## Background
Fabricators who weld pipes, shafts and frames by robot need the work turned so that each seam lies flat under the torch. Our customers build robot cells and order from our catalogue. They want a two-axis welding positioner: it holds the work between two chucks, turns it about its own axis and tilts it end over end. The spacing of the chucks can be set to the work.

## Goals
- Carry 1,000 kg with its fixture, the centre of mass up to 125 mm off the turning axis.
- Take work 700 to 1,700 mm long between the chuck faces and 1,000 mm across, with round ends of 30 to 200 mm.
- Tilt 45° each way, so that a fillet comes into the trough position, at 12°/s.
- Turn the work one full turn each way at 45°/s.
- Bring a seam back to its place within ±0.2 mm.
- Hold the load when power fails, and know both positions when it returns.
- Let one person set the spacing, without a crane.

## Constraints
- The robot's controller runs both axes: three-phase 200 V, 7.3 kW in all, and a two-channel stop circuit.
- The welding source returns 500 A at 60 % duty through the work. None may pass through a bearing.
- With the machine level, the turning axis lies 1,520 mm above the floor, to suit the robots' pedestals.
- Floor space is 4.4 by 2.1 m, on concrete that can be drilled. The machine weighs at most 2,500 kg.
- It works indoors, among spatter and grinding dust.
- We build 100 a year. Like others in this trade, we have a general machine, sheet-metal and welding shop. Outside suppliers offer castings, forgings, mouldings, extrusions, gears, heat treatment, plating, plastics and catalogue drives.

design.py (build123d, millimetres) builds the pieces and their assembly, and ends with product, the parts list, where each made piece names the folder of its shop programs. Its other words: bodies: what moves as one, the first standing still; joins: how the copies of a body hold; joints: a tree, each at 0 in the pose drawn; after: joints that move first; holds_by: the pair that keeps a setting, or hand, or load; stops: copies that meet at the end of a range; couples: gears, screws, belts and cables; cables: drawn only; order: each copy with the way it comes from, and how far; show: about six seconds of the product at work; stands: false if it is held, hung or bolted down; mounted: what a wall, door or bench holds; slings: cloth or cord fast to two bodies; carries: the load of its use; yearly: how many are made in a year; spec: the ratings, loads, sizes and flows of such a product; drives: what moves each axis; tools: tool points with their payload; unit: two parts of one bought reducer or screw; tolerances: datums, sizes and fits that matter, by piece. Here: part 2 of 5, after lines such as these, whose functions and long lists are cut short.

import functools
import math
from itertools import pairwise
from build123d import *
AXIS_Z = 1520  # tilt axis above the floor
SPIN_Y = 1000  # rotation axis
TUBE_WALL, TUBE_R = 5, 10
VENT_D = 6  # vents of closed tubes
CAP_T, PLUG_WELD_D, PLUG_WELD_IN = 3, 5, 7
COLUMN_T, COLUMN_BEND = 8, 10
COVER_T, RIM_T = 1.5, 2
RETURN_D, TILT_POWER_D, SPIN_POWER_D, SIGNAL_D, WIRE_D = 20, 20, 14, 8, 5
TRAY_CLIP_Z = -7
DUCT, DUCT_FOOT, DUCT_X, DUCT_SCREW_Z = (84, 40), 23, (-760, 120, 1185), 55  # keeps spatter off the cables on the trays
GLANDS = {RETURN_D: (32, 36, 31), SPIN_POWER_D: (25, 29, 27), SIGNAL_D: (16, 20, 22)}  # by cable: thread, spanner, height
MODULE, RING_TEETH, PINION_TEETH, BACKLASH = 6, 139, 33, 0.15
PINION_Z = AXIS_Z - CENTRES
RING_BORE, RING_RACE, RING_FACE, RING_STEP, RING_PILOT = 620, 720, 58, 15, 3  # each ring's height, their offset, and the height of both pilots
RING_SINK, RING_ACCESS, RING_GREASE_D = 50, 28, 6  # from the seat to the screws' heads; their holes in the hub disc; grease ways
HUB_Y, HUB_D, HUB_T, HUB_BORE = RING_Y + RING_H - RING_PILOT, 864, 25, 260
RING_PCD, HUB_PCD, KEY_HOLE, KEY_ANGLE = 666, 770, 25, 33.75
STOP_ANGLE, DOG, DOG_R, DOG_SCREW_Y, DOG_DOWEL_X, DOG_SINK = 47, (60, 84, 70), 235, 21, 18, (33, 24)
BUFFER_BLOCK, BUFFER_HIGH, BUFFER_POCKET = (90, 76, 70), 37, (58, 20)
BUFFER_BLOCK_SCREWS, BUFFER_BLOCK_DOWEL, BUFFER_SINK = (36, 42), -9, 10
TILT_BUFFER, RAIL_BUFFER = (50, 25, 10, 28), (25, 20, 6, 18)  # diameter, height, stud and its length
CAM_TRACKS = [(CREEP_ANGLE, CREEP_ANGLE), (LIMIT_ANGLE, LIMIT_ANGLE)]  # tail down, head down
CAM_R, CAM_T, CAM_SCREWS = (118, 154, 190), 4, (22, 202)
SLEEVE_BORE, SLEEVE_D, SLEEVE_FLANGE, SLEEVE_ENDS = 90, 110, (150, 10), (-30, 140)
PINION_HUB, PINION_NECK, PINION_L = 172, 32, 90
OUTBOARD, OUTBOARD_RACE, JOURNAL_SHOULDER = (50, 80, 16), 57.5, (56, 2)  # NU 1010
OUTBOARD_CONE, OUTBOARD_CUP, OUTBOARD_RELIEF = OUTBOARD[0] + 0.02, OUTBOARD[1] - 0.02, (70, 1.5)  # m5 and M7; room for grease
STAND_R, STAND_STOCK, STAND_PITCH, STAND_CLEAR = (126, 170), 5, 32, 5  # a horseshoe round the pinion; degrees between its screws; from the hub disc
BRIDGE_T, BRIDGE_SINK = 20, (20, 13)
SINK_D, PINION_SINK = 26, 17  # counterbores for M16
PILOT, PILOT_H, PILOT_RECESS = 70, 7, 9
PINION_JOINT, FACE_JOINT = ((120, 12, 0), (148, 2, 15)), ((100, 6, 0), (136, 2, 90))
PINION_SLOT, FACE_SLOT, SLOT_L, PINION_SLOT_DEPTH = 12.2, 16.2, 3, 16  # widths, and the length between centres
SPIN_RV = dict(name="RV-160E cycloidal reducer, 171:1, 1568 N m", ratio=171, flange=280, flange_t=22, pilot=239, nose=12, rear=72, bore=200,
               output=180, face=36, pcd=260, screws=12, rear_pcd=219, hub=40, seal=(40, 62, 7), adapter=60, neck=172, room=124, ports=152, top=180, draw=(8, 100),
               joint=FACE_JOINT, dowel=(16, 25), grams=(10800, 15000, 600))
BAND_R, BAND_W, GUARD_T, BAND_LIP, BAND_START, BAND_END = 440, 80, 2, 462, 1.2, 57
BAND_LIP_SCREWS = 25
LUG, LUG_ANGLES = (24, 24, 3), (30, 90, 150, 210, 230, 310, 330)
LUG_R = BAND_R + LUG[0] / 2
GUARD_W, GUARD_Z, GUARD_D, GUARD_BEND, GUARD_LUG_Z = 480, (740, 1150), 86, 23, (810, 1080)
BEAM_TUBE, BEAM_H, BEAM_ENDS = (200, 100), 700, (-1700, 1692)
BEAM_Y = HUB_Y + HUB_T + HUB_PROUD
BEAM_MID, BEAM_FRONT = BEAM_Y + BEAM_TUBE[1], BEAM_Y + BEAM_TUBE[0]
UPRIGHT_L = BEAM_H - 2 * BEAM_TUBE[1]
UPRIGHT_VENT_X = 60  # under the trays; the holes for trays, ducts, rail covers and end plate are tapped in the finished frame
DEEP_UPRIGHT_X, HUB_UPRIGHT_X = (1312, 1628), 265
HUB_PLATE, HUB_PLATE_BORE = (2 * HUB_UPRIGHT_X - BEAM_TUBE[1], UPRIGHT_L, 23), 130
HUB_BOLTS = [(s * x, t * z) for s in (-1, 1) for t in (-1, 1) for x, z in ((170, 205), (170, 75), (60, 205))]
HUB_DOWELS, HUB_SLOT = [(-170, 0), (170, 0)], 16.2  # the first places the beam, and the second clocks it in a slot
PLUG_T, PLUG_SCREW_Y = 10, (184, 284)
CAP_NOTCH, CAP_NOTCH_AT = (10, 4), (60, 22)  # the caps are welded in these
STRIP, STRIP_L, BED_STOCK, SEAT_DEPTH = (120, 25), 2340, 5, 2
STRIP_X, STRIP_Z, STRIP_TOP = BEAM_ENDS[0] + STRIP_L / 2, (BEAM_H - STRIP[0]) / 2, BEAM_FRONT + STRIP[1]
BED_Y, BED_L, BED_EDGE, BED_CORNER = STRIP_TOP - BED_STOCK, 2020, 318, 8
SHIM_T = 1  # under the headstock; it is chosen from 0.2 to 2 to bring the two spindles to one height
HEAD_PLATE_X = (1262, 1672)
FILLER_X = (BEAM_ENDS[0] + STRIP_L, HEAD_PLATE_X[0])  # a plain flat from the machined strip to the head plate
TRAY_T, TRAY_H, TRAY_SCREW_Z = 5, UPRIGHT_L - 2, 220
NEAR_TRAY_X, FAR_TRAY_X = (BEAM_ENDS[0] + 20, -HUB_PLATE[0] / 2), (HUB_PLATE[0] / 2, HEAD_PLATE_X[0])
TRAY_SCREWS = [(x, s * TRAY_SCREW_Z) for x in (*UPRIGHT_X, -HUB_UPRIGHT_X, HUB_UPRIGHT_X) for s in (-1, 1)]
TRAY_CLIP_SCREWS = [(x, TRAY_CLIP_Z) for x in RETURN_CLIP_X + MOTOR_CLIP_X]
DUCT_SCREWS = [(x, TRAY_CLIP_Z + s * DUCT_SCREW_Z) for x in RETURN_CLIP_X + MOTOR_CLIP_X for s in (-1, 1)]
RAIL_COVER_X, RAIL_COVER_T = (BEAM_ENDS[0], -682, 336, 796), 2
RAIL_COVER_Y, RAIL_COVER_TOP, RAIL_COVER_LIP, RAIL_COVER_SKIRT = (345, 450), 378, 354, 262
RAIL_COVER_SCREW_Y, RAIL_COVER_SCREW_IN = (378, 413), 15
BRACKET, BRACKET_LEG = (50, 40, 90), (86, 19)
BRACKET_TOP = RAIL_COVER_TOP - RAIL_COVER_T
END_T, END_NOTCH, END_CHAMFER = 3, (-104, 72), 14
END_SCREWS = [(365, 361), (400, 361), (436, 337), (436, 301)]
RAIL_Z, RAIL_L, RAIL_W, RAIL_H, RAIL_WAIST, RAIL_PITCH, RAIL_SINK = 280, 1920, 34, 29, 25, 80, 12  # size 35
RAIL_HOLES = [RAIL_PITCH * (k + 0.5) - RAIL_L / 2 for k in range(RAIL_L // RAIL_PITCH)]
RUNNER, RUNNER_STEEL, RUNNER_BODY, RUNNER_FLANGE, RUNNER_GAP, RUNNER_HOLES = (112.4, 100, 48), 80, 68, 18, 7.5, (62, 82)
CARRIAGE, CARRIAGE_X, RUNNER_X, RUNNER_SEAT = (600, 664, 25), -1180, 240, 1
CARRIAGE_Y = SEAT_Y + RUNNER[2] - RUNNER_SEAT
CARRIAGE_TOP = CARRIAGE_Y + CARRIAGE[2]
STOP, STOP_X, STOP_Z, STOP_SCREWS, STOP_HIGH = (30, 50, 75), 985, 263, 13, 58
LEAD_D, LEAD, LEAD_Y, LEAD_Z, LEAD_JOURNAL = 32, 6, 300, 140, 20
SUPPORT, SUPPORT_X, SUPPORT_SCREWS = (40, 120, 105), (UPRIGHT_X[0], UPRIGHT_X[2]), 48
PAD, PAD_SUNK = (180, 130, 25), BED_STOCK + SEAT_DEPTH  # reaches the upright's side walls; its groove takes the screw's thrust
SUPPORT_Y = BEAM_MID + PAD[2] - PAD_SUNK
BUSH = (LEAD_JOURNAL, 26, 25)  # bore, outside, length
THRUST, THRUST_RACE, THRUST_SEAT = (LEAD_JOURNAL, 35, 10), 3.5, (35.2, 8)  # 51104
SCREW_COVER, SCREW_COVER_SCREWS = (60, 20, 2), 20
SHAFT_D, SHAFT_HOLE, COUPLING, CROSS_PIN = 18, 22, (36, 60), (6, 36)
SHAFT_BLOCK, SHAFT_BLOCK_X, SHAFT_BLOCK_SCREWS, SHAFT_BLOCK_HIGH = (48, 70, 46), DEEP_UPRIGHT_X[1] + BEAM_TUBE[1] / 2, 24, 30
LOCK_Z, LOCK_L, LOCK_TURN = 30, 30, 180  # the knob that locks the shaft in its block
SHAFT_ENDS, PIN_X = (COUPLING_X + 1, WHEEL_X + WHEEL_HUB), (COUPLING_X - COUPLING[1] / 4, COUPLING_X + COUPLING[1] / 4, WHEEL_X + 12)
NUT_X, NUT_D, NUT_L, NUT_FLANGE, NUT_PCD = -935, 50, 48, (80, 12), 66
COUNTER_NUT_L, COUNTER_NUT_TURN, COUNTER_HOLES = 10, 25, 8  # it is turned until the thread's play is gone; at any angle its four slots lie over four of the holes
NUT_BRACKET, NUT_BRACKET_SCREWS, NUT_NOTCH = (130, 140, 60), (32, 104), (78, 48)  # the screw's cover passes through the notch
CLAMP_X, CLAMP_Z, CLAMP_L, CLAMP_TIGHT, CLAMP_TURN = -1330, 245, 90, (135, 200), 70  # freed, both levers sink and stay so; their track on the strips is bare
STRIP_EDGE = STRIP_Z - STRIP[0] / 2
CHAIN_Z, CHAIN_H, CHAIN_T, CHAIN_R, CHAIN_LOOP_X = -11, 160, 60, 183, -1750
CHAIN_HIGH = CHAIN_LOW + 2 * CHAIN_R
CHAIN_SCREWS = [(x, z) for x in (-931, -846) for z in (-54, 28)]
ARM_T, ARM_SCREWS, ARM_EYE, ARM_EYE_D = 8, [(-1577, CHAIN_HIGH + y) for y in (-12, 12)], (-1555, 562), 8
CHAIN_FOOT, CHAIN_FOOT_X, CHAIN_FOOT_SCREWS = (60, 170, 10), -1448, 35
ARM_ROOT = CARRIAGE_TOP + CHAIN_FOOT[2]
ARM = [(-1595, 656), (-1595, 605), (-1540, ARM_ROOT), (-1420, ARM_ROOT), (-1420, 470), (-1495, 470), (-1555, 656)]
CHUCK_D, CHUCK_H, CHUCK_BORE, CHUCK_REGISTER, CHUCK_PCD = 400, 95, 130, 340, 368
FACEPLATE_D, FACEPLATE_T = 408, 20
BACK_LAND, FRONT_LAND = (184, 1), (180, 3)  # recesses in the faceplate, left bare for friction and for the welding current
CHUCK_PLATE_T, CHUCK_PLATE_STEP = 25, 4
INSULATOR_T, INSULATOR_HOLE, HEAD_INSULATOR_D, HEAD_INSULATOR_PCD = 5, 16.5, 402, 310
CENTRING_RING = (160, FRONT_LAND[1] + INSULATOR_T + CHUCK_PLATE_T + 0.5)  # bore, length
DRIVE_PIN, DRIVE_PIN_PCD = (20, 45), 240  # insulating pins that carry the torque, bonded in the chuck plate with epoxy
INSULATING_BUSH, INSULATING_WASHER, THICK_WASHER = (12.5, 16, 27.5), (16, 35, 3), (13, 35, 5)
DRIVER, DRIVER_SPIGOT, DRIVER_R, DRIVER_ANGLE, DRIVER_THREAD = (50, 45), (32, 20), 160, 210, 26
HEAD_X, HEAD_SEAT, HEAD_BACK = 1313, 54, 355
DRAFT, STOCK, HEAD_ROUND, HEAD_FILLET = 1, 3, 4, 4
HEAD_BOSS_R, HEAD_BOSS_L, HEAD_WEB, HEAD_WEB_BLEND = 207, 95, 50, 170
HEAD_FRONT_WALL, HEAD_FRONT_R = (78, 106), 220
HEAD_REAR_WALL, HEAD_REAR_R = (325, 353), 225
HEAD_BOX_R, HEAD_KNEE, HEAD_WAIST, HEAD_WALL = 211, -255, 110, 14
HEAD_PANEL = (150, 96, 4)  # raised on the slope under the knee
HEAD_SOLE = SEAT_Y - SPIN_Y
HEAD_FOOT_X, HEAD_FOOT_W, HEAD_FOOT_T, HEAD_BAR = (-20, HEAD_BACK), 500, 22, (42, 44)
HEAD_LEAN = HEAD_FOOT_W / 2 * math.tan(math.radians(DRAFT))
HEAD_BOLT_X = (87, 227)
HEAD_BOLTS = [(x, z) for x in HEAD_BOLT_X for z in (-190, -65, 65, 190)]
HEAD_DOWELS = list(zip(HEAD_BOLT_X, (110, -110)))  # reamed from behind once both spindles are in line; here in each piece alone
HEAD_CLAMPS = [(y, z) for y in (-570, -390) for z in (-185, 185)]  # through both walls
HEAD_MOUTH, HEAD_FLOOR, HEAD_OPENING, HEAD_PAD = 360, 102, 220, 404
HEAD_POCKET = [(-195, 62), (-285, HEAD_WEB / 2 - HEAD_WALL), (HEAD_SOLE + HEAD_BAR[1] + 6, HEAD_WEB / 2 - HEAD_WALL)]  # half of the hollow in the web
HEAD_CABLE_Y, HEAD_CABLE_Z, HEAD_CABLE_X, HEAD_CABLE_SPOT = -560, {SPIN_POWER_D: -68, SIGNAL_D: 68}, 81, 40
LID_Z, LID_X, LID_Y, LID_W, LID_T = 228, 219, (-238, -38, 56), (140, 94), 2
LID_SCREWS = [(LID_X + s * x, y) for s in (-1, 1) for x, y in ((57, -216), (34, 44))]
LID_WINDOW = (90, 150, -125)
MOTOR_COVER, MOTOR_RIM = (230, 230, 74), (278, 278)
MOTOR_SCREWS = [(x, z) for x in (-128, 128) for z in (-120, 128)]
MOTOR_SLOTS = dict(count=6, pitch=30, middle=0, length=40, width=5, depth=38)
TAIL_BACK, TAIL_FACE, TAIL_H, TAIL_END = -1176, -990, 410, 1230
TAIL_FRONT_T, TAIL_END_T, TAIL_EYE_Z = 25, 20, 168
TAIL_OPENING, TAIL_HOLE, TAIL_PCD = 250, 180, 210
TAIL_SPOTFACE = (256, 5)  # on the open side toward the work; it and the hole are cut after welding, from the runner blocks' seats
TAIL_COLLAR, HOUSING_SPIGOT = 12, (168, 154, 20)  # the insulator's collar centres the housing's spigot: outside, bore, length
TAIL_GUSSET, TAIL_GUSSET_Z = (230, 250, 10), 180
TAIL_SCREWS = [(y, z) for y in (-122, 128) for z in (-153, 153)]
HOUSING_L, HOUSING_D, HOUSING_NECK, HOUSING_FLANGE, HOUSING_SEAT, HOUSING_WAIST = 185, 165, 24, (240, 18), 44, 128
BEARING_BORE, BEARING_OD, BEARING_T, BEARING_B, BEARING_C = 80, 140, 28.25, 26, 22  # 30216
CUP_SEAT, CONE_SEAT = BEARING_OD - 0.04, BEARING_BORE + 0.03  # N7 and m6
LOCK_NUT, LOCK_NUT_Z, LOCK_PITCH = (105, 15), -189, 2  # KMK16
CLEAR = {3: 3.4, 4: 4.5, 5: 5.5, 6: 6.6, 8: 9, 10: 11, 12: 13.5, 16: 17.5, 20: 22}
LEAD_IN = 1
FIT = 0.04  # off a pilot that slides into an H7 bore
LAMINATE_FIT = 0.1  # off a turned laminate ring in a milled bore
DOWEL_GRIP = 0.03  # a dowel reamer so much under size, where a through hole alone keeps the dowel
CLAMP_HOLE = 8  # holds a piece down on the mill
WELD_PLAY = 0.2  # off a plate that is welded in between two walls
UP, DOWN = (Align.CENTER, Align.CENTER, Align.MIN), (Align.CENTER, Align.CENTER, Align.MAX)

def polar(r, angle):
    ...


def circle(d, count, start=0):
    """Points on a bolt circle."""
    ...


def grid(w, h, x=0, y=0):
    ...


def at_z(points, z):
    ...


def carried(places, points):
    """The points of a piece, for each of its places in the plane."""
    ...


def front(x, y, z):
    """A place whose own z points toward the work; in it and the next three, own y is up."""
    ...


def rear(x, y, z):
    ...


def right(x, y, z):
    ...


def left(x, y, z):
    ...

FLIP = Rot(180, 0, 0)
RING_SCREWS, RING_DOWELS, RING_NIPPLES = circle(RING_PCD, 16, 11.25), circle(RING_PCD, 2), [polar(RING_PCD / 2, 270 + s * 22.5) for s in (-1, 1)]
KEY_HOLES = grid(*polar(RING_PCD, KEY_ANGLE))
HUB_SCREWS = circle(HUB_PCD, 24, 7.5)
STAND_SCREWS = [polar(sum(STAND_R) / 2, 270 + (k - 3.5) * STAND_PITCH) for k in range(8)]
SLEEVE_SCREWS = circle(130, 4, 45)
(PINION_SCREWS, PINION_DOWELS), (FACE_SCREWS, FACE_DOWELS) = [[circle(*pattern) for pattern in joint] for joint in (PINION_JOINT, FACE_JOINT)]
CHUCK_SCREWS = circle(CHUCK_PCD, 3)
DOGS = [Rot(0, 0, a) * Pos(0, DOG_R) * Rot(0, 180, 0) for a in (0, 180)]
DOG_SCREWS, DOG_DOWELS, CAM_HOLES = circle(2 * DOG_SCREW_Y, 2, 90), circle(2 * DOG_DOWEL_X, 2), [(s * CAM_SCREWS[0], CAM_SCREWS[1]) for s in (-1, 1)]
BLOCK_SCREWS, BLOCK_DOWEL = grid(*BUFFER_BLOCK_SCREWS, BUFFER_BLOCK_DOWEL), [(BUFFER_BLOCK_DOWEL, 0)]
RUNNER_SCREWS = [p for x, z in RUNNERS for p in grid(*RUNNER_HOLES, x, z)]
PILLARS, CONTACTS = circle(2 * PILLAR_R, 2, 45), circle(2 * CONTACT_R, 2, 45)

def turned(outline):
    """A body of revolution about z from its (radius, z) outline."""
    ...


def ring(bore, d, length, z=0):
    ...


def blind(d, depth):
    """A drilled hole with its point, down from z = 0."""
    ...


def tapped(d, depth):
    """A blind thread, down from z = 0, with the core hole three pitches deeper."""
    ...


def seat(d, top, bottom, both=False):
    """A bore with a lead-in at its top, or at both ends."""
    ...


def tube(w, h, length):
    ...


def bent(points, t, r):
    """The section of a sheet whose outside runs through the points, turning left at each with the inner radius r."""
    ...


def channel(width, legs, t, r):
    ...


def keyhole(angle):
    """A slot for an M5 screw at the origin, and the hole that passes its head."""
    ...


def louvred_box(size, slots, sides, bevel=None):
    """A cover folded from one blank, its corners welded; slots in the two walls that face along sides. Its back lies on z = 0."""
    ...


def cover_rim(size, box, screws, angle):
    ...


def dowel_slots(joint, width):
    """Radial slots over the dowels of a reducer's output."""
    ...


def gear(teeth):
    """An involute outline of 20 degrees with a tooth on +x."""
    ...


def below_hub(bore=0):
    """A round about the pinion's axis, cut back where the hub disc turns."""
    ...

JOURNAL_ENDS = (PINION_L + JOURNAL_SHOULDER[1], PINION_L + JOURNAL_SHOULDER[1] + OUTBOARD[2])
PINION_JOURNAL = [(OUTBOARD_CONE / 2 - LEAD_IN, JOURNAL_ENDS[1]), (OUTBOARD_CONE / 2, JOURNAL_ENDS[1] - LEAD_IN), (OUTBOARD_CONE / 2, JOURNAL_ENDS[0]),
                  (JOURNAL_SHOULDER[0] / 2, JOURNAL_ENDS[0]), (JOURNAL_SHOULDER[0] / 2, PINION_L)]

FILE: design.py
def make_pinion():
    with BuildPart() as pinion:
        with BuildSketch(Plane.XY.offset(PINION_NECK)) as teeth:
            add(gear(PINION_TEETH))
            fillet([v for v in teeth.vertices() if math.hypot(v.X, v.Y) < MODULE * (PINION_TEETH / 2 - 1.2)], MODULE / 3)
        extrude(amount=PINION_L - PINION_NECK)
        Cylinder(PINION_HUB / 2, PINION_NECK, align=UP)
        add(turned([(0, JOURNAL_ENDS[1]), *PINION_JOURNAL, (0, PINION_L)]))
        with Locations(FLIP):
            add(seat(PILOT, 0, -PILOT_RECESS), mode=Mode.SUBTRACT)
        with Locations(*at_z(PINION_SCREWS, PINION_L)):
            CounterBoreHole(CLEAR[16] / 2, SINK_D / 2, PINION_SINK)
        extrude(dowel_slots(PINION_JOINT, PINION_SLOT), amount=PINION_SLOT_DEPTH, mode=Mode.SUBTRACT)
    return pinion.part


def make_bearing_plate():
    """Lies on the bearing stand at z = 0."""
    with BuildPart() as plate:
        extrude(below_hub(), amount=BRIDGE_T, dir=(0, 0, 1))
        with Locations(FLIP):
            add(seat(OUTBOARD_CUP, 0, -OUTBOARD[2]), mode=Mode.SUBTRACT)
        Cylinder(OUTBOARD_RELIEF[0] / 2, OUTBOARD[2] + OUTBOARD_RELIEF[1], align=UP, mode=Mode.SUBTRACT)
        with Locations(*at_z(STAND_SCREWS, BRIDGE_T)):
            CounterBoreHole(CLEAR[12] / 2, BRIDGE_SINK[0] / 2, BRIDGE_SINK[1])
    return plate.part


def make_hub_disc():
    """Its pilot enters the gear ring, whose screws come from behind."""
    with BuildPart() as disc:
        add(ring(HUB_BORE, HUB_D, HUB_T - RING_PILOT, RING_PILOT))
        add(ring(HUB_BORE, RING_RACE - FIT, HUB_T))
        for d, points in ((20, HUB_BOLTS + carried(DOGS, DOG_SCREWS)), (16, HUB_SCREWS + HUB_DOWELS), (12 - DOWEL_GRIP, carried(DOGS, DOG_DOWELS)), (RING_ACCESS, RING_SCREWS)):
            with Locations(*points):
                Hole(d / 2)
    return disc.part


def make_stop_dog():
    """Its sole on the hub disc is z = 0."""
    with BuildPart() as dog:
        Box(*DOG, align=UP)
        with Locations(*at_z(DOG_SCREWS, DOG[2])):
            CounterBoreHole(CLEAR[20] / 2, DOG_SINK[0] / 2, DOG_SINK[1])
        with Locations(*[Pos(x, y) * FLIP for x, y in DOG_DOWELS]):
            add(blind(12, 22), mode=Mode.SUBTRACT)
        with Locations(*[(x, y - DOG_R, DOG[2]) for x, y in CAM_HOLES]):
            add(tapped(6, 12), mode=Mode.SUBTRACT)
    return dog.part


def make_limit_cam():
    """Two sectors about the tilt axis, with a tab for the dog."""
    with BuildPart() as cam:
        with BuildSketch():
            for radii, (tail, head) in zip(pairwise(CAM_R), CAM_TRACKS):
                with BuildLine():
                    for r in radii:
                        CenterArc((0, 0), r, 90 - tail, tail + head)
                    for angle in (90 - tail, 90 + head):
                        Line(*[polar(r, angle) for r in radii])
                make_face()
            with Locations((0, CAM_R[-1])):
                RectangleRounded(DOG[0] - 2, 2 * (CAM_SCREWS[1] + 8 - CAM_R[-1]), 4)
            with Locations(*CAM_HOLES):
                Circle(CLEAR[6] / 2, mode=Mode.SUBTRACT)
        extrude(amount=CAM_T)
    return cam.part


def make_buffer_block():
    """Stands on z = 0. Its +x side is the hard stop, and the pad stands proud of a pocket in it."""
    with BuildPart() as block:
        Box(*BUFFER_BLOCK, align=UP)
        with Locations(*at_z(BLOCK_SCREWS, BUFFER_BLOCK[2])):
            CounterBoreHole(CLEAR[16] / 2, SINK_D / 2, BUFFER_SINK)
        with Locations(Pos(*BLOCK_DOWEL[0]) * FLIP):
            add(blind(16, 22), mode=Mode.SUBTRACT)
        with Locations(right(BUFFER_BLOCK[0] / 2 - BUFFER_POCKET[1], 0, BUFFER_HIGH)):
            Cylinder(BUFFER_POCKET[0] / 2, BUFFER_POCKET[1], align=UP, mode=Mode.SUBTRACT)
            add(tapped(TILT_BUFFER[2], TILT_BUFFER[3] + 3), mode=Mode.SUBTRACT)
    return block.part


SLEEVE_OUTSIDE = [(SLEEVE_D / 2 - 2, SLEEVE_ENDS[1]), (SLEEVE_D / 2, SLEEVE_ENDS[1] - 2), (SLEEVE_D / 2, SLEEVE_FLANGE[1]), (SLEEVE_FLANGE[0] / 2, SLEEVE_FLANGE[1]),
                  (SLEEVE_FLANGE[0] / 2, 0), (SLEEVE_D / 2, 0), (SLEEVE_D / 2, SLEEVE_ENDS[0] + 2), (SLEEVE_D / 2 - 2, SLEEVE_ENDS[0])]
SLEEVE_INSIDE = [(SLEEVE_BORE / 2 + 4, SLEEVE_ENDS[0]), (SLEEVE_BORE / 2, SLEEVE_ENDS[0] + 4), (SLEEVE_BORE / 2, SLEEVE_ENDS[1] - 4), (SLEEVE_BORE / 2 + 4, SLEEVE_ENDS[1])]


def make_cable_sleeve():
    with BuildPart() as sleeve:
        add(turned(SLEEVE_OUTSIDE + SLEEVE_INSIDE))
        with Locations(*SLEEVE_SCREWS):
            Hole(CLEAR[6] / 2)
    return sleeve.part


def guard_band(end, lips):
    """Rolled strip round the ring gear, with a lip bent out at one end or both."""
    inner = BAND_R - GUARD_T
    lip = bent([polar(inner, BAND_START), (inner / math.cos(math.radians(BAND_START)), 0), (BAND_LIP, 0)], GUARD_T, GUARD_T)
    with BuildPart() as band:
        with BuildSketch():
            with BuildLine():
                for r in (inner, BAND_R):
                    CenterArc((0, 0), r, BAND_START, end - BAND_START)
                for angle in (BAND_START, end):
                    Line(polar(inner, angle), polar(BAND_R, angle))
            make_face()
            add(lip)
            if lips == 2:
                mirror(lip, about=Plane.YZ)
        extrude(amount=BAND_W / 2, both=True)
        with Locations(*[front(s * LUG_R, 0, t * BAND_LIP_SCREWS) for s in (1, -1)[:lips] for t in (-1, 1)]):
            Hole(CLEAR[4] / 2, 2 * GUARD_T)
    return band.part


def make_upper_guard_band():
    return guard_band(180 - BAND_START, 2)


def make_lower_guard_band():
    return guard_band(BAND_END, 1)


def make_guard_lug():
    with BuildPart() as lug:
        with BuildSketch() as outline:
            Rectangle(*LUG[:2])
            fillet(outline.vertices().group_by(Axis.X)[-1], 8)
            Circle(CLEAR[6] / 2, mode=Mode.SUBTRACT)
        extrude(amount=LUG[2])
    return lug.part


def make_pinion_guard_wall():
    with BuildPart() as wall:
        with BuildSketch():
            add(channel(GUARD_W, GUARD_Z[1] - GUARD_Z[0], GUARD_T, GUARD_BEND))
        extrude(amount=GUARD_D)
    return wall.part


def make_pinion_guard_face():
    with BuildPart() as face:
        with BuildSketch() as outline:
            Rectangle(GUARD_W, GUARD_Z[1] - GUARD_Z[0], align=(Align.CENTER, Align.MIN))
            fillet(outline.vertices().group_by(Axis.Y)[0], GUARD_BEND + GUARD_T)
            with Locations((0, AXIS_Z - GUARD_Z[0])):
                Circle(HUB_D / 2 + 3, mode=Mode.SUBTRACT)
            with Locations((0, PINION_Z - GUARD_Z[0])):
                Circle(STAND_R[1] + 4, mode=Mode.SUBTRACT)
        extrude(amount=GUARD_T)
    return face.part


# ================================================================ beam
def make_beam_tube():
    return tube(*BEAM_TUBE, BEAM_ENDS[1] - BEAM_ENDS[0])


def upright(width, tapped_to=2 * TUBE_WALL):
    with BuildPart() as post:
        add(tube(width, BEAM_TUBE[1], UPRIGHT_L))
        with Locations(*[front(0, BEAM_TUBE[1] / 2, UPRIGHT_L / 2 + z) for z in (-TRAY_SCREW_Z, *[TRAY_CLIP_Z + k * DUCT_SCREW_Z for k in (-1, 0, 1)], TRAY_SCREW_Z)]):
            Hole(6 / 2, tapped_to)
    return post.part


def make_upright():
    with BuildPart() as post:
        add(upright(BEAM_TUBE[0]))
        with Locations(front(UPRIGHT_VENT_X, BEAM_TUBE[1] / 2, UPRIGHT_L / 2)):
            Hole(VENT_D / 2, 2 * TUBE_WALL)
    return post.part


def make_hub_upright():
    """Tapped in both walls, so that it fits either side; the holes for the ring screws' key lie outboard."""
    with BuildPart() as post:
        add(upright(BEAM_TUBE[1], BEAM_TUBE[1]))
        with Locations(*[front(x - HUB_UPRIGHT_X, 0, UPRIGHT_L / 2 + z) for x, z in KEY_HOLES if x > 0]):
            Hole(KEY_HOLE / 2)
    return post.part


def make_deep_upright():
    with BuildPart() as post:
        add(tube(*BEAM_TUBE[::-1], UPRIGHT_L))
        with Locations(right(BEAM_TUBE[1] / 2, LEAD_Y - BEAM_MID, UPRIGHT_L / 2 + LEAD_Z)):  # for the handwheel's shaft and its block
            Hole(SHAFT_HOLE / 2)
            with GridLocations(1, 2 * SHAFT_BLOCK_SCREWS, 1, 2):
                Hole(6 / 2, 2 * TUBE_WALL)
    return post.part


def make_beam_cap():
    (w, h), (length, depth) = BEAM_TUBE, CAP_NOTCH
    with BuildPart() as cap:
        with BuildSketch():
            RectangleRounded(w, h, TUBE_R)
            with GridLocations(2 * CAP_NOTCH_AT[0], h, 2, 2):
                RectangleRounded(length, 2 * depth, 2, mode=Mode.SUBTRACT)
            with GridLocations(w, 2 * CAP_NOTCH_AT[1], 2, 2):
                RectangleRounded(2 * depth, length, 2, mode=Mode.SUBTRACT)
        extrude(amount=CAP_T)
    return cap.part


def make_beam_plug():
    with BuildPart() as plug:
        with BuildSketch():
            RectangleRounded(*[size - 2 * TUBE_WALL - WELD_PLAY for size in BEAM_TUBE], TUBE_R - TUBE_WALL)
        extrude(amount=PLUG_T)
        with Locations(*[(y - BEAM_MID, 0) for y in PLUG_SCREW_Y]):
            Hole(6 / 2)
    return plug.part

def make_hub_plate():
    with BuildPart() as plate:
        with BuildSketch() as outline:
            Rectangle(HUB_PLATE[0] - WELD_PLAY, HUB_PLATE[1] - WELD_PLAY)
            chamfer(outline.vertices(), 12)
            Circle(HUB_PLATE_BORE / 2, mode=Mode.SUBTRACT)
        extrude(amount=HUB_PLATE[2])
        for d, points in ((CLEAR[20], HUB_BOLTS), (16, HUB_DOWELS[:1])):
            with Locations(*points):
                Hole(d / 2)
        with BuildSketch():
            with Locations(HUB_DOWELS[1]):
                SlotCenterToCenter(SLOT_L, HUB_SLOT)
        extrude(amount=HUB_PLATE[2], mode=Mode.SUBTRACT)
    return plate.part


RAIL_SEAT = (RAIL_L + 14, RAIL_W + 0.2, 6.5)  # length, width, corner radius
BED = (BED_L, BED_EDGE - STRIP_EDGE + BED_CORNER, BED_CORNER)  # open along the strip's inner edge
BED_MIDDLE = BED_EDGE - BED[1] / 2
STRIP_SCREWS = [(x, RAIL_Z - STRIP_Z) for x in RAIL_HOLES] + grid(2 * STOP_X, 2 * STOP_SCREWS, 0, STOP_Z - STRIP_Z)


def make_rail_strip():
    with BuildPart() as strip:
        Box(STRIP_L, *STRIP, align=UP)
        for size, middle, depth in ((BED, BED_MIDDLE, BED_STOCK), (RAIL_SEAT, RAIL_Z, BED_STOCK + SEAT_DEPTH)):
            with BuildSketch(Plane.XY.offset(STRIP[1])):
                with Locations((0, middle - STRIP_Z)):
                    RectangleRounded(*size)
            extrude(amount=-depth, mode=Mode.SUBTRACT)
        with Locations(*STRIP_SCREWS):
            Hole(8 / 2, STRIP[1])
    return strip.part


def make_filler_strip():
    with BuildPart() as strip:
        Box(*STRIP, FILLER_X[1] - FILLER_X[0], align=UP)
    return strip.part


HEAD_PLATE_CLAMPS = grid(300, BEAM_H - BEAM_TUBE[1], 154)
HEAD_BED_X = (HEAD_FOOT_X[0] - 12, HEAD_PLATE_X[1] - HEAD_X + BED_CORNER)  # open at the beam's end
HEAD_BED, HEAD_BED_DEPTH = (HEAD_BED_X[1] - HEAD_BED_X[0], HEAD_FOOT_W + 6, BED_CORNER), BED_STOCK + SEAT_DEPTH + SHIM_T


def make_head_plate():
    """Its origin lies under the front of the headstock's boss."""
    a, b = (HEAD_X - x for x in HEAD_PLATE_X)
    with BuildPart() as plate:
        with Locations(((a + b) / 2, 0)):
            Box(a - b, BEAM_H, STRIP[1], align=UP)
        with BuildSketch(Plane.XY.offset(STRIP[1])):
            with Locations((-sum(HEAD_BED_X) / 2, 0)):
                RectangleRounded(*HEAD_BED)
        extrude(amount=-HEAD_BED_DEPTH, mode=Mode.SUBTRACT)
        for d, points in ((CLEAR[20], HEAD_BOLTS), (16, HEAD_DOWELS), (CLAMP_HOLE, HEAD_PLATE_CLAMPS)):
            with Locations(*[(-x, z) for x, z in points]):
                Hole(d / 2)
    return plate.part


def make_head_shim():
    """Its origin lies under the front of the headstock's boss."""
    with BuildPart() as shim:
        with BuildSketch():
            with Locations((sum(HEAD_FOOT_X) / 2, 0)):
                RectangleRounded(HEAD_FOOT_X[1] - HEAD_FOOT_X[0], HEAD_FOOT_W, 5)
            with Locations(*HEAD_BOLTS, *HEAD_DOWELS):
                Circle(CLEAR[20] / 2, mode=Mode.SUBTRACT)
        extrude(amount=SHIM_T)
    return shim.part


PAD_GROOVE = SUPPORT[0] + 0.3


def make_support_pad():
    with BuildPart() as pad:
        with BuildSketch():
            RectangleRounded(*PAD[:2], 5)
        extrude(amount=PAD[2])
        with Locations((0, 0, PAD[2])):
            Box(PAD_GROOVE, PAD[1], PAD_SUNK, align=DOWN, mode=Mode.SUBTRACT)
        with GridLocations(1, 2 * SUPPORT_SCREWS, 1, 2):
            Hole(12 / 2)
    return pad.part


def bracket_holes():
    inset = BRACKET[0] / 2 - RAIL_COVER_SCREW_IN
    return [[front(s * x, 0, y - STRIP_TOP) for s in (-1, 1) for y in RAIL_COVER_SCREW_Y] for x in (RAIL_COVER_SCREW_IN, inset)]


def make_cover_bracket():
    """Stands on the strip at z = 0; the rail cover lies on y = 0."""
    with BuildPart() as bracket:
        Box(*BRACKET, align=(Align.CENTER, Align.MAX, Align.MIN))
        with Locations(*bracket_holes()[0]):
            add(tapped(6, 12), mode=Mode.SUBTRACT)
    return bracket.part


END_BRACKET = [(0, 0), (-BRACKET[1], 0), (-BRACKET[1], BRACKET[2] - BRACKET_LEG[1]), (-BRACKET_LEG[0], BRACKET[2] - BRACKET_LEG[1]), (-BRACKET_LEG[0], BRACKET[2]), (0, BRACKET[2])]


def make_end_bracket():
    """Lies as the cover bracket does, with a leg for the end plate."""
    with BuildPart() as bracket:
        with BuildSketch(Plane.YZ):
            Polygon(*END_BRACKET, align=None)
        extrude(amount=BRACKET[0] / 2, both=True)
        with Locations(*bracket_holes()[1]):
            add(tapped(6, 12), mode=Mode.SUBTRACT)
        with Locations(*[side(s * BRACKET[0] / 2, z - BRACKET_TOP, y - STRIP_TOP) for s, side in ((1, right), (-1, left)) for y, z in END_SCREWS]):
            add(tapped(6, 12), mode=Mode.SUBTRACT)
    return bracket.part


def tray(ends, chain=()):
    a, b = ends
    with BuildPart() as sheet:
        with BuildSketch():
            with Locations(((a + b) / 2, 0)):
                Rectangle(b - a, TRAY_H)
            with Locations(*[(x, LEAD_Z) for x in SUPPORT_X if a < x < b]):
                RectangleRounded(PAD[0] + 10, PAD[1] + 10, 10, mode=Mode.SUBTRACT)
            with Locations(*[(x, z) for x, z in TRAY_SCREWS + TRAY_CLIP_SCREWS + DUCT_SCREWS if a < x < b]):
                Circle(CLEAR[6] / 2, mode=Mode.SUBTRACT)
            with Locations(*[(x, z) for x, z in KEY_HOLES if a < x < b]):
                Circle(RING_ACCESS / 2, mode=Mode.SUBTRACT)
            if chain:
                with Locations(*[(x, CHAIN_Z + z) for x, z in chain]):
                    Circle(6 / 2, mode=Mode.SUBTRACT)
        extrude(amount=TRAY_T)
    return sheet.part


def make_chain_tray():
    return tray(NEAR_TRAY_X, CHAIN_SCREWS)


def make_cable_tray():
    return tray(FAR_TRAY_X)


def cable_duct(a, b):
    """A hat section, its top on z = 0 and its feet up; x as on the machine."""
    w, h = DUCT
    foot = bent([(w / 2 + DUCT_FOOT, h), (w / 2 - COVER_T, h), (w / 2 - COVER_T, h / 2)], COVER_T, COVER_T)
    with BuildPart() as duct:
        with BuildSketch(Plane.YZ.offset(a)):
            add(channel(w, h / 2, COVER_T, COVER_T))
            add(foot)
            mirror(foot, about=Plane.YZ)
        extrude(amount=b - a)
        with Locations(*[(x, z - TRAY_CLIP_Z) for x, z in DUCT_SCREWS if a < x < b]):
            Hole(CLEAR[6] / 2)
    return duct.part


def make_cable_duct():
    return cable_duct(*DUCT_X[1:])


def make_short_cable_duct():
    return cable_duct(*DUCT_X[:2])


def rail_cover(length):
    """Its top lies on z = 0 with the legs up; x runs along the beam, y as on the machine."""
    a, b = RAIL_COVER_Y
    with BuildPart() as cover:
        with BuildSketch(Plane.YZ):
            add(bent([(a, RAIL_COVER_TOP - RAIL_COVER_LIP), (a, 0), (b, 0), (b, RAIL_COVER_TOP - RAIL_COVER_SKIRT)], RAIL_COVER_T, RAIL_COVER_T))
        extrude(amount=length / 2, both=True)
        with Locations(*[(s * (length / 2 - RAIL_COVER_SCREW_IN), y) for s in (-1, 1) for y in RAIL_COVER_SCREW_Y]):
            Hole(CLEAR[6] / 2, RAIL_COVER_T)
    return cover.part


def make_rail_cover():
    return rail_cover(RAIL_COVER_X[1] - RAIL_COVER_X[0])


def make_short_rail_cover():
    return rail_cover(RAIL_COVER_X[3] - RAIL_COVER_X[2])


END_PLATE_SCREWS = [(y, s * z) for s in (1, -1) for y, z in END_SCREWS + [(y, (BEAM_H - BEAM_TUBE[1]) / 2) for y in PLUG_SCREW_Y]]


def make_end_plate():
    a, b = RAIL_COVER_Y
    half = [(BEAM_Y, BEAM_H / 2), (a, BEAM_H / 2), (a, RAIL_COVER_TOP), (b - END_CHAMFER, RAIL_COVER_TOP), (b, RAIL_COVER_TOP - END_CHAMFER)]
    notch = [(b, END_NOTCH[0]), (BEAM_MID + 2, END_NOTCH[0]), (BEAM_MID + 2, END_NOTCH[1]), (b, END_NOTCH[1])]
    with BuildPart() as plate:
        with BuildSketch() as outline:
            Polygon(*[(y, -z) for y, z in half], *notch, *half[::-1], align=None)
            fillet(outline.vertices(), 4)
            with Locations(*END_PLATE_SCREWS):
                Circle(CLEAR[6] / 2, mode=Mode.SUBTRACT)
        extrude(amount=END_T)
    return plate.part


# ================================================================ length setting
def make_rail_stop():
    """Stands on z = 0 and carries a buffer on its +x side."""
    with BuildPart() as block:
        Box(*STOP, align=UP)
        with GridLocations(1, 2 * STOP_SCREWS, 1, 2):
            Hole(CLEAR[8] / 2)
        with Locations(right(STOP[0] / 2, 0, STOP_HIGH)):
            add(tapped(RAIL_BUFFER[2], RAIL_BUFFER[3] + 2), mode=Mode.SUBTRACT)
    return block.part


SUPPORT_HIGH = LEAD_Y - SUPPORT_Y


def make_screw_support():
    """Its bore lies along z, its sole at -x and the thrust bearing's seat on top."""
    with BuildPart() as support:
        with Locations((-SUPPORT_HIGH, 0, 0)):
            Box(*SUPPORT[::-1], align=(Align.MIN, Align.CENTER, Align.MAX))
        add(seat(THRUST_SEAT[0], 0, -THRUST_SEAT[1]), mode=Mode.SUBTRACT)
        Hole(BUSH[1] / 2)
        with Locations(*[right(0, s * SUPPORT_SCREWS, -SUPPORT[0] / 2) for s in (-1, 1)]):
            Hole(CLEAR[12] / 2)
        with Locations(*[right(SUPPORT[2] - SUPPORT_HIGH, s * SCREW_COVER_SCREWS, -SUPPORT[0] / 2) for s in (-1, 1)]):
            add(tapped(6, 12), mode=Mode.SUBTRACT)
    return support.part


def make_screw_cover():
    """A stock channel over the lead screw; its back lies on z = 0, on the supports."""
    w, h, wall = SCREW_COVER
    span = SUPPORT_X[1] - SUPPORT_X[0]
    with BuildPart() as cover:
        with BuildSketch(Plane.YZ):
            Rectangle(w, h, align=(Align.CENTER, Align.MIN))
            with Locations((0, wall)):
                Rectangle(w - 2 * wall, h, align=(Align.CENTER, Align.MIN), mode=Mode.SUBTRACT)
        extrude(amount=(span + SUPPORT[0]) / 2, both=True)
        with GridLocations(span, 2 * SCREW_COVER_SCREWS, 2, 2):
            Hole(CLEAR[6] / 2)
    return cover.part


def cross_holes(*heights):
    """For the pins through a shaft on z."""
    with BuildPart() as holes:
        with Locations(*[right(0, 0, z) for z in heights]):
            Cylinder(CROSS_PIN[0] / 2, 2 * CROSS_PIN[1])
    return holes.part


def make_wheel_shaft():
    """z is the machine's x."""
    with BuildPart() as shaft:
        with Locations((0, 0, SHAFT_ENDS[0])):
            Cylinder(SHAFT_D / 2, SHAFT_ENDS[1] - SHAFT_ENDS[0], align=UP)
        add(cross_holes(*PIN_X[1:]), mode=Mode.SUBTRACT)
    return shaft.part


SHAFT_BORE = SHAFT_D + 0.1


def make_shaft_block():
    """Bears the shaft, which lies on z; the knob comes from +x."""
    with BuildPart() as block:
        with Locations((SHAFT_BLOCK_HIGH, 0)):
            Box(*SHAFT_BLOCK, align=(Align.MAX, Align.CENTER, Align.MIN))
        Hole(SHAFT_BORE / 2)
        with GridLocations(1, 2 * SHAFT_BLOCK_SCREWS, 1, 2):
            Hole(CLEAR[6] / 2)
        with Locations(right(SHAFT_BLOCK_HIGH, 0, LOCK_Z)):
            Hole(8 / 2, SHAFT_BLOCK_HIGH)
    return block.part


NUT_HIGH = CARRIAGE_Y - LEAD_Y
NUT_SCREWS, COUNTER_SCREWS = circle(NUT_PCD, 4, 45), circle(NUT_PCD, COUNTER_HOLES)


def make_nut_bracket():
    """Its bore lies along z and its sole at -x; it takes a nut from either side."""
    w, h, t = NUT_BRACKET
    with BuildPart() as bracket:
        with Locations((-NUT_HIGH, 0, 0)):
            Box(h, w, t, align=(Align.MIN, Align.CENTER, Align.MAX))
            Box(*NUT_NOTCH[::-1], t, align=(Align.MIN, Align.CENTER, Align.MAX), mode=Mode.SUBTRACT)
        add(seat(NUT_D, 0, -t), mode=Mode.SUBTRACT)
        with Locations(*NUT_SCREWS, *[Pos(x, y, -t) * FLIP for x, y in COUNTER_SCREWS]):
            add(tapped(8, 16), mode=Mode.SUBTRACT)
        with Locations(*[left(-NUT_HIGH, y, z) for z, y in grid(*NUT_BRACKET_SCREWS, -t / 2)]):
            add(tapped(12, 23), mode=Mode.SUBTRACT)
    return bracket.part


CARRIAGE_NUT_SCREWS = grid(*NUT_BRACKET_SCREWS, NUT_X - CARRIAGE_X, LEAD_Z)
CARRIAGE_CHAIN_SCREWS = [(CHAIN_FOOT_X - CARRIAGE_X, CHAIN_Z + s * CHAIN_FOOT_SCREWS) for s in (-1, 1)]
CARRIAGE_CLAMPS = [(CLAMP_X - CARRIAGE_X, s * CLAMP_Z) for s in (1, -1)]
RUNNER_SHOULDER = RAIL_Z - RUNNER[1] / 2 - 0.1


def make_carriage():
    """The runner blocks' seats face up."""
    with BuildPart() as plate:
        with BuildSketch():
            RectangleRounded(*CARRIAGE[:2], 12)
        extrude(amount=CARRIAGE[2])
        with Locations(*[(0, s * (RUNNER_SHOULDER + RUNNER[1]), CARRIAGE[2]) for s in (-1, 1)]):
            Box(CARRIAGE[0], 2 * RUNNER[1], RUNNER_SEAT, align=DOWN, mode=Mode.SUBTRACT)
        for d, points in ((CLEAR[10], RUNNER_SCREWS), (CLEAR[12], CARRIAGE_NUT_SCREWS), (8, CARRIAGE_CHAIN_SCREWS), (12, CARRIAGE_CLAMPS)):
            with Locations(*points):
                Hole(d / 2)
    return plate.part


def make_chain_arm():
    with BuildPart() as arm:
        with BuildSketch() as outline:
            Polygon(*ARM, align=None)
            fillet(outline.vertices().filter_by(lambda v: v.Y > ARM_ROOT + 1), 6)
            with Locations(ARM_EYE):
                Circle(ARM_EYE_D / 2, mode=Mode.SUBTRACT)
        extrude(amount=ARM_T)
        with Locations(*ARM_SCREWS):
            Hole(6 / 2, ARM_T)
    return arm.part


def make_chain_foot():
    with BuildPart() as foot:
        with BuildSketch():
            RectangleRounded(*CHAIN_FOOT[:2], 4)
        extrude(amount=CHAIN_FOOT[2])
        with GridLocations(1, 2 * CHAIN_FOOT_SCREWS, 1, 2):
            Hole(CLEAR[8] / 2)
    return foot.part


# ================================================================ headstock
def drafted(x0, x1, y0, y1):
    """A block whose sides lean in from the parting at z = 0."""
    with BuildPart() as block:
        with BuildSketch():
            with Locations((x0, y0)):
                Rectangle(x1 - x0, y1 - y0, align=(Align.MIN, Align.MIN))
        extrude(amount=HEAD_FOOT_W / 2, both=True, taper=DRAFT)
    return block.part


def slab(section, x0, x1, radius=0):
    """A section across the axis, between two drafted faces, its rims rounded."""
    with BuildPart() as body:
        with BuildSketch(Plane.YZ.offset(x0 - 10)):
            add(section)
        extrude(amount=x1 - x0 + 20)
        add(drafted(x0, x1, -SPIN_Y, SPIN_Y), mode=Mode.INTERSECT)
        if radius:
            sole = body.part.bounding_box().min.Y
            fillet([e for e in body.edges() if e.bounding_box().size.X < 6 and e.center().Y > sole + 1 and abs(e.center().Z) > 1], radius)
    return body.part


def nose(r, foot, knee=None, waist=None):
    """Round about the axis, then straight to the foot, or drawn in at 45 degrees from a knee to a waist."""
    side = [(0, r), (foot, r)] if knee is None else [(0, r), (knee, r), (knee - r + waist, waist), (foot, waist)]
    with BuildSketch() as section:
        with BuildLine():
            Polyline(*side, *[(y, -z) for y, z in side[::-1]])
            ThreePointArc((0, -r), (r, 0), (0, r))
        make_face()
        if knee is not None:
            fillet([v for v in section.vertices() if foot + 1 < v.X < -1], 12)
    return section.sketch


def barrel(d, x0, x1):
    """A round along the axis, its ends crowned by the draft."""
    crown = d / 2 * math.tan(math.radians(DRAFT))
    with BuildPart() as body:
        with Locations(right(0, 0, 0) * Rot(0, 0, 45)):
            add(turned([(0, x0 - crown), (d / 2, x0), (d / 2, x1), (0, x1 + crown)]))
        fillet(body.edges().filter_by(GeomType.CIRCLE), HEAD_FILLET)
    return body.part


def bolt_bars():
    """The ribs across the foot that take its threads."""
    half = HEAD_BAR[0] / 2 + HEAD_LEAN
    return [drafted(x - half, x + half, HEAD_SOLE + HEAD_FOOT_T / 3, HEAD_SOLE + HEAD_BAR[1] + HEAD_LEAN) for x in HEAD_BOLT_X]


@functools.cache
def headstock_body():
    """The casting's outside, with stock on the sole."""
    foot, drop = HEAD_SOLE + HEAD_FOOT_T / 2, (HEAD_BOX_R - HEAD_WAIST) / 2
    with BuildSketch() as boss:
        Circle(HEAD_BOSS_R)
        Rectangle(-foot, HEAD_WEB, align=(Align.MAX, Align.CENTER))
        fillet([v for v in boss.vertices() if foot + 1 < v.X < 0], HEAD_WEB_BLEND)
    with BuildPart() as body:
        add(slab(nose(HEAD_FRONT_R, foot), *HEAD_FRONT_WALL, HEAD_ROUND))
        add(slab(nose(HEAD_REAR_R, foot), *HEAD_REAR_WALL, HEAD_ROUND))
        for part in (slab(boss.sketch, 0, HEAD_BOSS_L, HEAD_ROUND), slab(nose(HEAD_BOX_R, foot, HEAD_KNEE, HEAD_WAIST), HEAD_FRONT_WALL[0] + 12, HEAD_REAR_WALL[1] - 12)):
            add(part)
            fillet([e for e in body.edges(Select.NEW) if e.center().Y > foot + 1], HEAD_FILLET)
        with BuildSketch(Plane.XY.offset(LID_Z)):
            add(lid_outline())
        extrude(amount=HEAD_BOX_R - HEAD_WALL - LID_Z, taper=-3)
        fillet(body.edges(Select.NEW), HEAD_FILLET - 1)
        with BuildSketch(Plane((LID_X, HEAD_KNEE - drop, HEAD_BOX_R - drop), x_dir=(1, 0, 0), z_dir=(0, -1, 1))):
            RectangleRounded(*HEAD_PANEL[:2], 12)
        extrude(amount=HEAD_PANEL[2], taper=50)
        with Locations(right(HEAD_BACK, 0, 0)):
            Cylinder(HEAD_PAD / 2, 20, align=DOWN)
        add(drafted(*HEAD_FOOT_X, HEAD_SOLE - STOCK / 2 - HEAD_LEAN, HEAD_SOLE + HEAD_FOOT_T + HEAD_LEAN))
        add(bolt_bars())
    return body.part


@functools.cache
def headstock_core():
    """The room inside, with stock in the reducer's seat; it runs out at both ends and at the top."""
    inner = nose(HEAD_BOX_R - HEAD_WALL, HEAD_SOLE + HEAD_FOOT_T + 5, HEAD_KNEE + 6, HEAD_WAIST - HEAD_WALL)
    with BuildSketch() as pocket:
        Polygon(*HEAD_POCKET, *[(y, -z) for y, z in HEAD_POCKET[::-1]], align=None)
        fillet(pocket.vertices(), 8)
    with BuildPart() as core:
        add(slab(pocket.sketch, HEAD_WALL + 2, HEAD_FLOOR + 20))
        add(slab(inner, HEAD_FLOOR, HEAD_REAR_WALL[0] + 8, 10))
        add(bolt_bars(), mode=Mode.SUBTRACT)
        add(barrel(HEAD_MOUTH, -70, HEAD_SEAT - STOCK))
        add(barrel(SPIN_RV["pilot"] - 2 * STOCK, 0, HEAD_FLOOR + 20))
        add(barrel(HEAD_OPENING, HEAD_REAR_WALL[0] - 20, HEAD_BACK + 80))
        with BuildSketch(Plane.XY.offset(HEAD_WAIST)):
            with Locations((LID_X, LID_WINDOW[2])):
                RectangleRounded(*LID_WINDOW[:2], 15)
        extrude(amount=LID_Z + 40 - HEAD_WAIST, taper=DRAFT)
    return core.part


HEAD_SPOTFACE, HEAD_BORE_L = SPIN_RV["flange"] + 6, HEAD_FLOOR + 6 - HEAD_SEAT


def make_headstock():
    with BuildPart() as housing:
        add(headstock_body())
        add(headstock_core(), mode=Mode.SUBTRACT)
        split(bisect_by=Plane(front(0, HEAD_SOLE, 0)))
        with Locations(right(HEAD_BACK, 0, 0)):
            with Locations(*MOTOR_SCREWS):
                add(tapped(5, 10), mode=Mode.SUBTRACT)
        with Locations(left(HEAD_SEAT, 0, 0)):
            Cylinder(HEAD_SPOTFACE / 2, 20, align=UP, mode=Mode.SUBTRACT)
            add(seat(SPIN_RV["pilot"], 0, -HEAD_BORE_L), mode=Mode.SUBTRACT)
            with Locations(*rv_screws(SPIN_RV)):
                add(tapped(12, 26), mode=Mode.SUBTRACT)
        with Locations(*[rear(x, HEAD_SOLE, z) for x, z in HEAD_BOLTS]):
            add(tapped(20, 28), mode=Mode.SUBTRACT)
        with Locations(*[rear(x, HEAD_SOLE, z) for x, z in HEAD_DOWELS]):
            add(blind(16, 24), mode=Mode.SUBTRACT)
        with Locations(*at_z(LID_SCREWS, LID_Z)):
            add(tapped(5, 10), mode=Mode.SUBTRACT)
        with Locations(*[left(0, y, z) for y, z in HEAD_CLAMPS]):
            Hole(CLAMP_HOLE / 2)
        for cable, z in HEAD_CABLE_Z.items():
            with Locations(left(HEAD_CABLE_X, HEAD_CABLE_Y, z)):
                Cylinder(HEAD_CABLE_SPOT / 2, 5, align=UP, mode=Mode.SUBTRACT)
                Cylinder(GLANDS[cable][0] / 2, 30, align=DOWN, mode=Mode.SUBTRACT)
    return housing.part


def lid_outline():
    side = [(LID_W[0] / 2, LID_Y[0]), (LID_W[0] / 2, LID_Y[1]), (LID_W[1] / 2, LID_Y[1]), (LID_W[1] / 2, LID_Y[2])]
    with BuildSketch() as outline:
        Polygon(*[(LID_X + x, y) for x, y in side], *[(LID_X - x, y) for x, y in side[::-1]], align=None)
        fillet(outline.vertices(), 4)
    return outline.sketch


def make_headstock_lid():
    with BuildPart() as lid:
        with BuildSketch():
            add(lid_outline())
            with Locations(*LID_SCREWS):
                add(keyhole(-90), mode=Mode.SUBTRACT)
        extrude(amount=LID_T)
    return lid.part


def make_motor_cover():
    return louvred_box(MOTOR_COVER, MOTOR_SLOTS, "X")


def make_motor_cover_rim():
    return cover_rim(MOTOR_RIM, MOTOR_COVER, MOTOR_SCREWS, -90)


HEAD_INSULATOR_SCREWS, DRIVE_PINS = circle(HEAD_INSULATOR_PCD, 12, 15), circle(DRIVE_PIN_PCD, 2)


def make_faceplate():
    with BuildPart() as plate:
        Cylinder(FACEPLATE_D / 2, FACEPLATE_T, align=UP)
        chamfer(plate.edges().filter_by(GeomType.CIRCLE), LEAD_IN)
        Cylinder(BACK_LAND[0] / 2, BACK_LAND[1], align=UP, mode=Mode.SUBTRACT)
        add(seat(FRONT_LAND[0], FACEPLATE_T, FACEPLATE_T - FRONT_LAND[1]), mode=Mode.SUBTRACT)
        add(seat(PILOT, FACEPLATE_T - FRONT_LAND[1], BACK_LAND[1], both=True), mode=Mode.SUBTRACT)
        extrude(dowel_slots(FACE_JOINT, FACE_SLOT), amount=FACEPLATE_T, mode=Mode.SUBTRACT)
        for d, points in ((CLEAR[16], FACE_SCREWS), (INSULATING_BUSH[1], HEAD_INSULATOR_SCREWS), (DRIVE_PIN[0], DRIVE_PINS)):
            with Locations(*points):
                Hole(d / 2)
    return plate.part


HEAD_INSULATOR_BORE, PIN_HOLE = FRONT_LAND[0] + 0.5, DRIVE_PIN[0] + 0.5


def make_head_insulator():
    with BuildPart() as disc:
        add(ring(HEAD_INSULATOR_BORE, HEAD_INSULATOR_D, INSULATOR_T))
        for d, points in ((INSULATOR_HOLE, HEAD_INSULATOR_SCREWS), (PIN_HOLE, DRIVE_PINS)):
            with Locations(*points):
                Hole(d / 2)
    return disc.part


def sleeve_outline(d, length):
    """The outside of a sleeve from its top, which has a lead-in."""
    return [(d / 2 - 0.5, length), (d / 2, length - 0.5), (d / 2, 0)]


CENTRING_OUTSIDE, INSULATING_BUSH_OUTSIDE = sleeve_outline(FRONT_LAND[0] - LAMINATE_FIT, CENTRING_RING[1]), sleeve_outline(INSULATING_BUSH[1] - 0.1, INSULATING_BUSH[2])


def make_centring_ring():
    """Centres the chuck plate in the faceplate, and keeps them insulated."""
    bore, length = CENTRING_RING
    return turned([*CENTRING_OUTSIDE, (bore / 2, 0), (bore / 2, length)])


def make_insulating_bush():
    bore, _, length = INSULATING_BUSH
    return turned([*INSULATING_BUSH_OUTSIDE, (bore / 2, 0), (bore / 2, length)])


CHUCK_SPIGOT = CHUCK_REGISTER - FIT  # for the K11-400's register of H7; the last pass is set to suit each chuck


def chuck_plate():
    rim, r = CHUCK_PLATE_T - CHUCK_PLATE_STEP, CHUCK_SPIGOT / 2
    with BuildPart() as plate:
        add(turned([(0, 0), (CHUCK_D / 2 - LEAD_IN, 0), (CHUCK_D / 2, LEAD_IN), (CHUCK_D / 2, rim), (r, rim), (r, CHUCK_PLATE_T - LEAD_IN), (r - LEAD_IN, CHUCK_PLATE_T), (0, CHUCK_PLATE_T)]))
        with Locations(*CHUCK_SCREWS):
            Hole(CLEAR[16] / 2)
    return plate.part


CHUCK_SINK = (SINK_D, 10)  # for low heads, which stay under the insulator


def make_head_chuck_plate():
    with BuildPart() as plate:
        add(chuck_plate())
        with Locations(FLIP):
            add(seat(FRONT_LAND[0], 0, -CHUCK_PLATE_T), mode=Mode.SUBTRACT)
        with Locations(*CHUCK_SCREWS):
            Hole(CHUCK_SINK[0] / 2, CHUCK_SINK[1])
        for d, points in ((12, HEAD_INSULATOR_SCREWS), (DRIVE_PIN[0], DRIVE_PINS)):
            with Locations(*points):
                Hole(d / 2)
    return plate.part


DRIVER_SEAT, DRIVER_SINK = DRIVER_SPIGOT[1] + 1, 17
DRIVER_NOSE = [(DRIVER[0] / 2 - 3, DRIVER[1]), (DRIVER[0] / 2, DRIVER[1] - 3)]
DRIVER_FOOT = [((DRIVER_SPIGOT[0] - FIT) / 2 - LEAD_IN, -DRIVER_SPIGOT[1]), ((DRIVER_SPIGOT[0] - FIT) / 2, LEAD_IN - DRIVER_SPIGOT[1]), ((DRIVER_SPIGOT[0] - FIT) / 2, 0), (DRIVER[0] / 2, 0)]


def make_driver():
    """Its shoulder bears on the chuck's face at z = 0."""
    with BuildPart() as pin:
        add(turned([(0, -DRIVER_SPIGOT[1]), *DRIVER_FOOT, *DRIVER_NOSE[::-1], (0, DRIVER[1])]))
        with Locations((0, 0, DRIVER[1])):
            CounterBoreHole(CLEAR[16] / 2, SINK_D / 2, DRIVER_SINK)
    return pin.part


def make_tail_chuck_plate():
    with BuildPart() as plate:
        add(chuck_plate())
        with Locations(FLIP):
            add(seat(PILOT, 0, -CHUCK_PLATE_T), mode=Mode.SUBTRACT)
        with Locations(*FACE_SCREWS):
            Hole(CLEAR[16] / 2)
    return plate.part


# ================================================================ tailstock
TAIL_SHELL_D = TAIL_FACE - TAIL_FRONT_T - TAIL_BACK

TAIL_SHELL_Y = (CARRIAGE_TOP - SPIN_Y, TAIL_END - TAIL_END_T - SPIN_Y)
TAIL_INSULATOR_SCREWS = circle(TAIL_PCD, 8, 22.5)
TAIL_FRONT_CLAMPS = grid(640, 340, -170)
TAIL_GLAND = (CHAIN_HIGH - SPIN_Y, CHAIN_Z)


def make_tailstock_shell():
    """Back, top and bottom from one plate; its origin lies on the rotation axis."""
    with BuildPart() as shell:
        with BuildSketch(Plane.YZ.offset(TAIL_SHELL_Y[0])):
            add(channel(TAIL_H, TAIL_SHELL_D, COLUMN_T, COLUMN_BEND))
        extrude(amount=TAIL_SHELL_Y[1] - TAIL_SHELL_Y[0])
        for d, points in ((TAIL_OPENING, [(0, 0)]), (GLANDS[RETURN_D][0], [TAIL_GLAND]), (8, PILLARS), (5, TAIL_SCREWS)):
            with Locations(*points):
                Hole(d / 2, COLUMN_T)
    return shell.part


def make_tailstock_front():
    with BuildPart() as plate:
        with Locations((TAIL_SHELL_Y[0], 0)):
            Box(TAIL_END - CARRIAGE_TOP, TAIL_H, TAIL_FRONT_T, align=(Align.MIN, Align.CENTER, Align.MIN))
        with Locations((0, 0, TAIL_FRONT_T)):
            Cylinder(TAIL_SPOTFACE[0] / 2, TAIL_SPOTFACE[1], align=DOWN, mode=Mode.SUBTRACT)
            add(seat(TAIL_HOLE, -TAIL_SPOTFACE[1], -TAIL_FRONT_T), mode=Mode.SUBTRACT)
        for d, points in ((INSULATING_BUSH[1], TAIL_INSULATOR_SCREWS), (CLAMP_HOLE, TAIL_FRONT_CLAMPS)):
            with Locations(*points):
                Hole(d / 2)
    return plate.part


TAIL_EYE_X = (TAIL_BACK + TAIL_FACE) / 2
TAIL_EYES = [(TAIL_BACK - TAIL_EYE_X, s * TAIL_EYE_Z) for s in (-1, 1)]


def make_tailstock_end():
    with BuildPart() as plate:
        with BuildSketch() as outline:
            Rectangle(TAIL_SHELL_D, TAIL_H, align=(Align.MAX, Align.CENTER))
            fillet(outline.vertices().group_by(Axis.X)[-1], COLUMN_BEND + COLUMN_T)
        extrude(amount=TAIL_END_T)
        with Locations(*TAIL_EYES):
            Hole(16 / 2)
    return plate.part


def make_tailstock_gusset():
    a, b, t = TAIL_GUSSET
    with BuildPart() as gusset:
        with BuildSketch():
            Polygon((0, 12), (0, b), (-20, b), (-a, 20), (-a, 0), (-12, 0), align=None)
        extrude(amount=t)
    return gusset.part


COLLAR_R, COLLAR_END = (TAIL_HOLE - LAMINATE_FIT) / 2, INSULATOR_T + TAIL_COLLAR
TAIL_INSULATOR_OUTSIDE = [(COLLAR_R - 0.5, COLLAR_END), (COLLAR_R, COLLAR_END - 0.5), (COLLAR_R, INSULATOR_T), (HOUSING_FLANGE[0] / 2, INSULATOR_T), (HOUSING_FLANGE[0] / 2, 0)]


def make_tail_insulator():
    with BuildPart() as disc:
        add(turned([*TAIL_INSULATOR_OUTSIDE, (HOUSING_SPIGOT[0] / 2, 0), (HOUSING_SPIGOT[0] / 2, COLLAR_END)]))
        with Locations(*TAIL_INSULATOR_SCREWS):
            Hole(INSULATOR_HOLE / 2)
    return disc.part


SPIGOT_R, SPIGOT_END, HOUSING_FACE = (HOUSING_SPIGOT[0] - FIT) / 2, HOUSING_NECK - HOUSING_SPIGOT[2], HOUSING_NECK + HOUSING_FLANGE[1]
HOUSING_NOSE = [(HOUSING_FLANGE[0] / 2 - 1, HOUSING_FACE), (HOUSING_FLANGE[0] / 2, HOUSING_FACE - 1)]
HOUSING_OUTSIDE = [(HOUSING_FLANGE[0] / 2, HOUSING_NECK), (SPIGOT_R, HOUSING_NECK), (SPIGOT_R, SPIGOT_END), (HOUSING_D / 2, SPIGOT_END - 3),
                   (HOUSING_D / 2, 1 - HOUSING_L), (HOUSING_D / 2 - 1, -HOUSING_L)]
HOUSING_MOUTH = [(BEARING_OD / 2 + 1, 0), (CUP_SEAT / 2, -2), (CUP_SEAT / 2, -HOUSING_SEAT), (HOUSING_WAIST / 2, -HOUSING_SEAT)]
HOUSING_INSIDE = [(r, -HOUSING_L - z) for r, z in HOUSING_MOUTH] + HOUSING_MOUTH[::-1] + [(HOUSING_SPIGOT[1] / 2, z) for z in (0, HOUSING_FACE)]


def make_bearing_housing():
    with BuildPart() as housing:
        add(turned(HOUSING_NOSE + HOUSING_OUTSIDE + HOUSING_INSIDE))
        with Locations(*TAIL_INSULATOR_SCREWS):
            Hole(12 / 2)
    return housing.part


SPINDLE_SHOULDER, REAR_CONE = BEARING_T - HOUSING_SEAT, HOUSING_SEAT - HOUSING_L - BEARING_T  # the backs of the two inner rings
SPINDLE_RELIEF = (LOCK_NUT_Z + 3, 5, 77)  # its end toward the thread, width, diameter
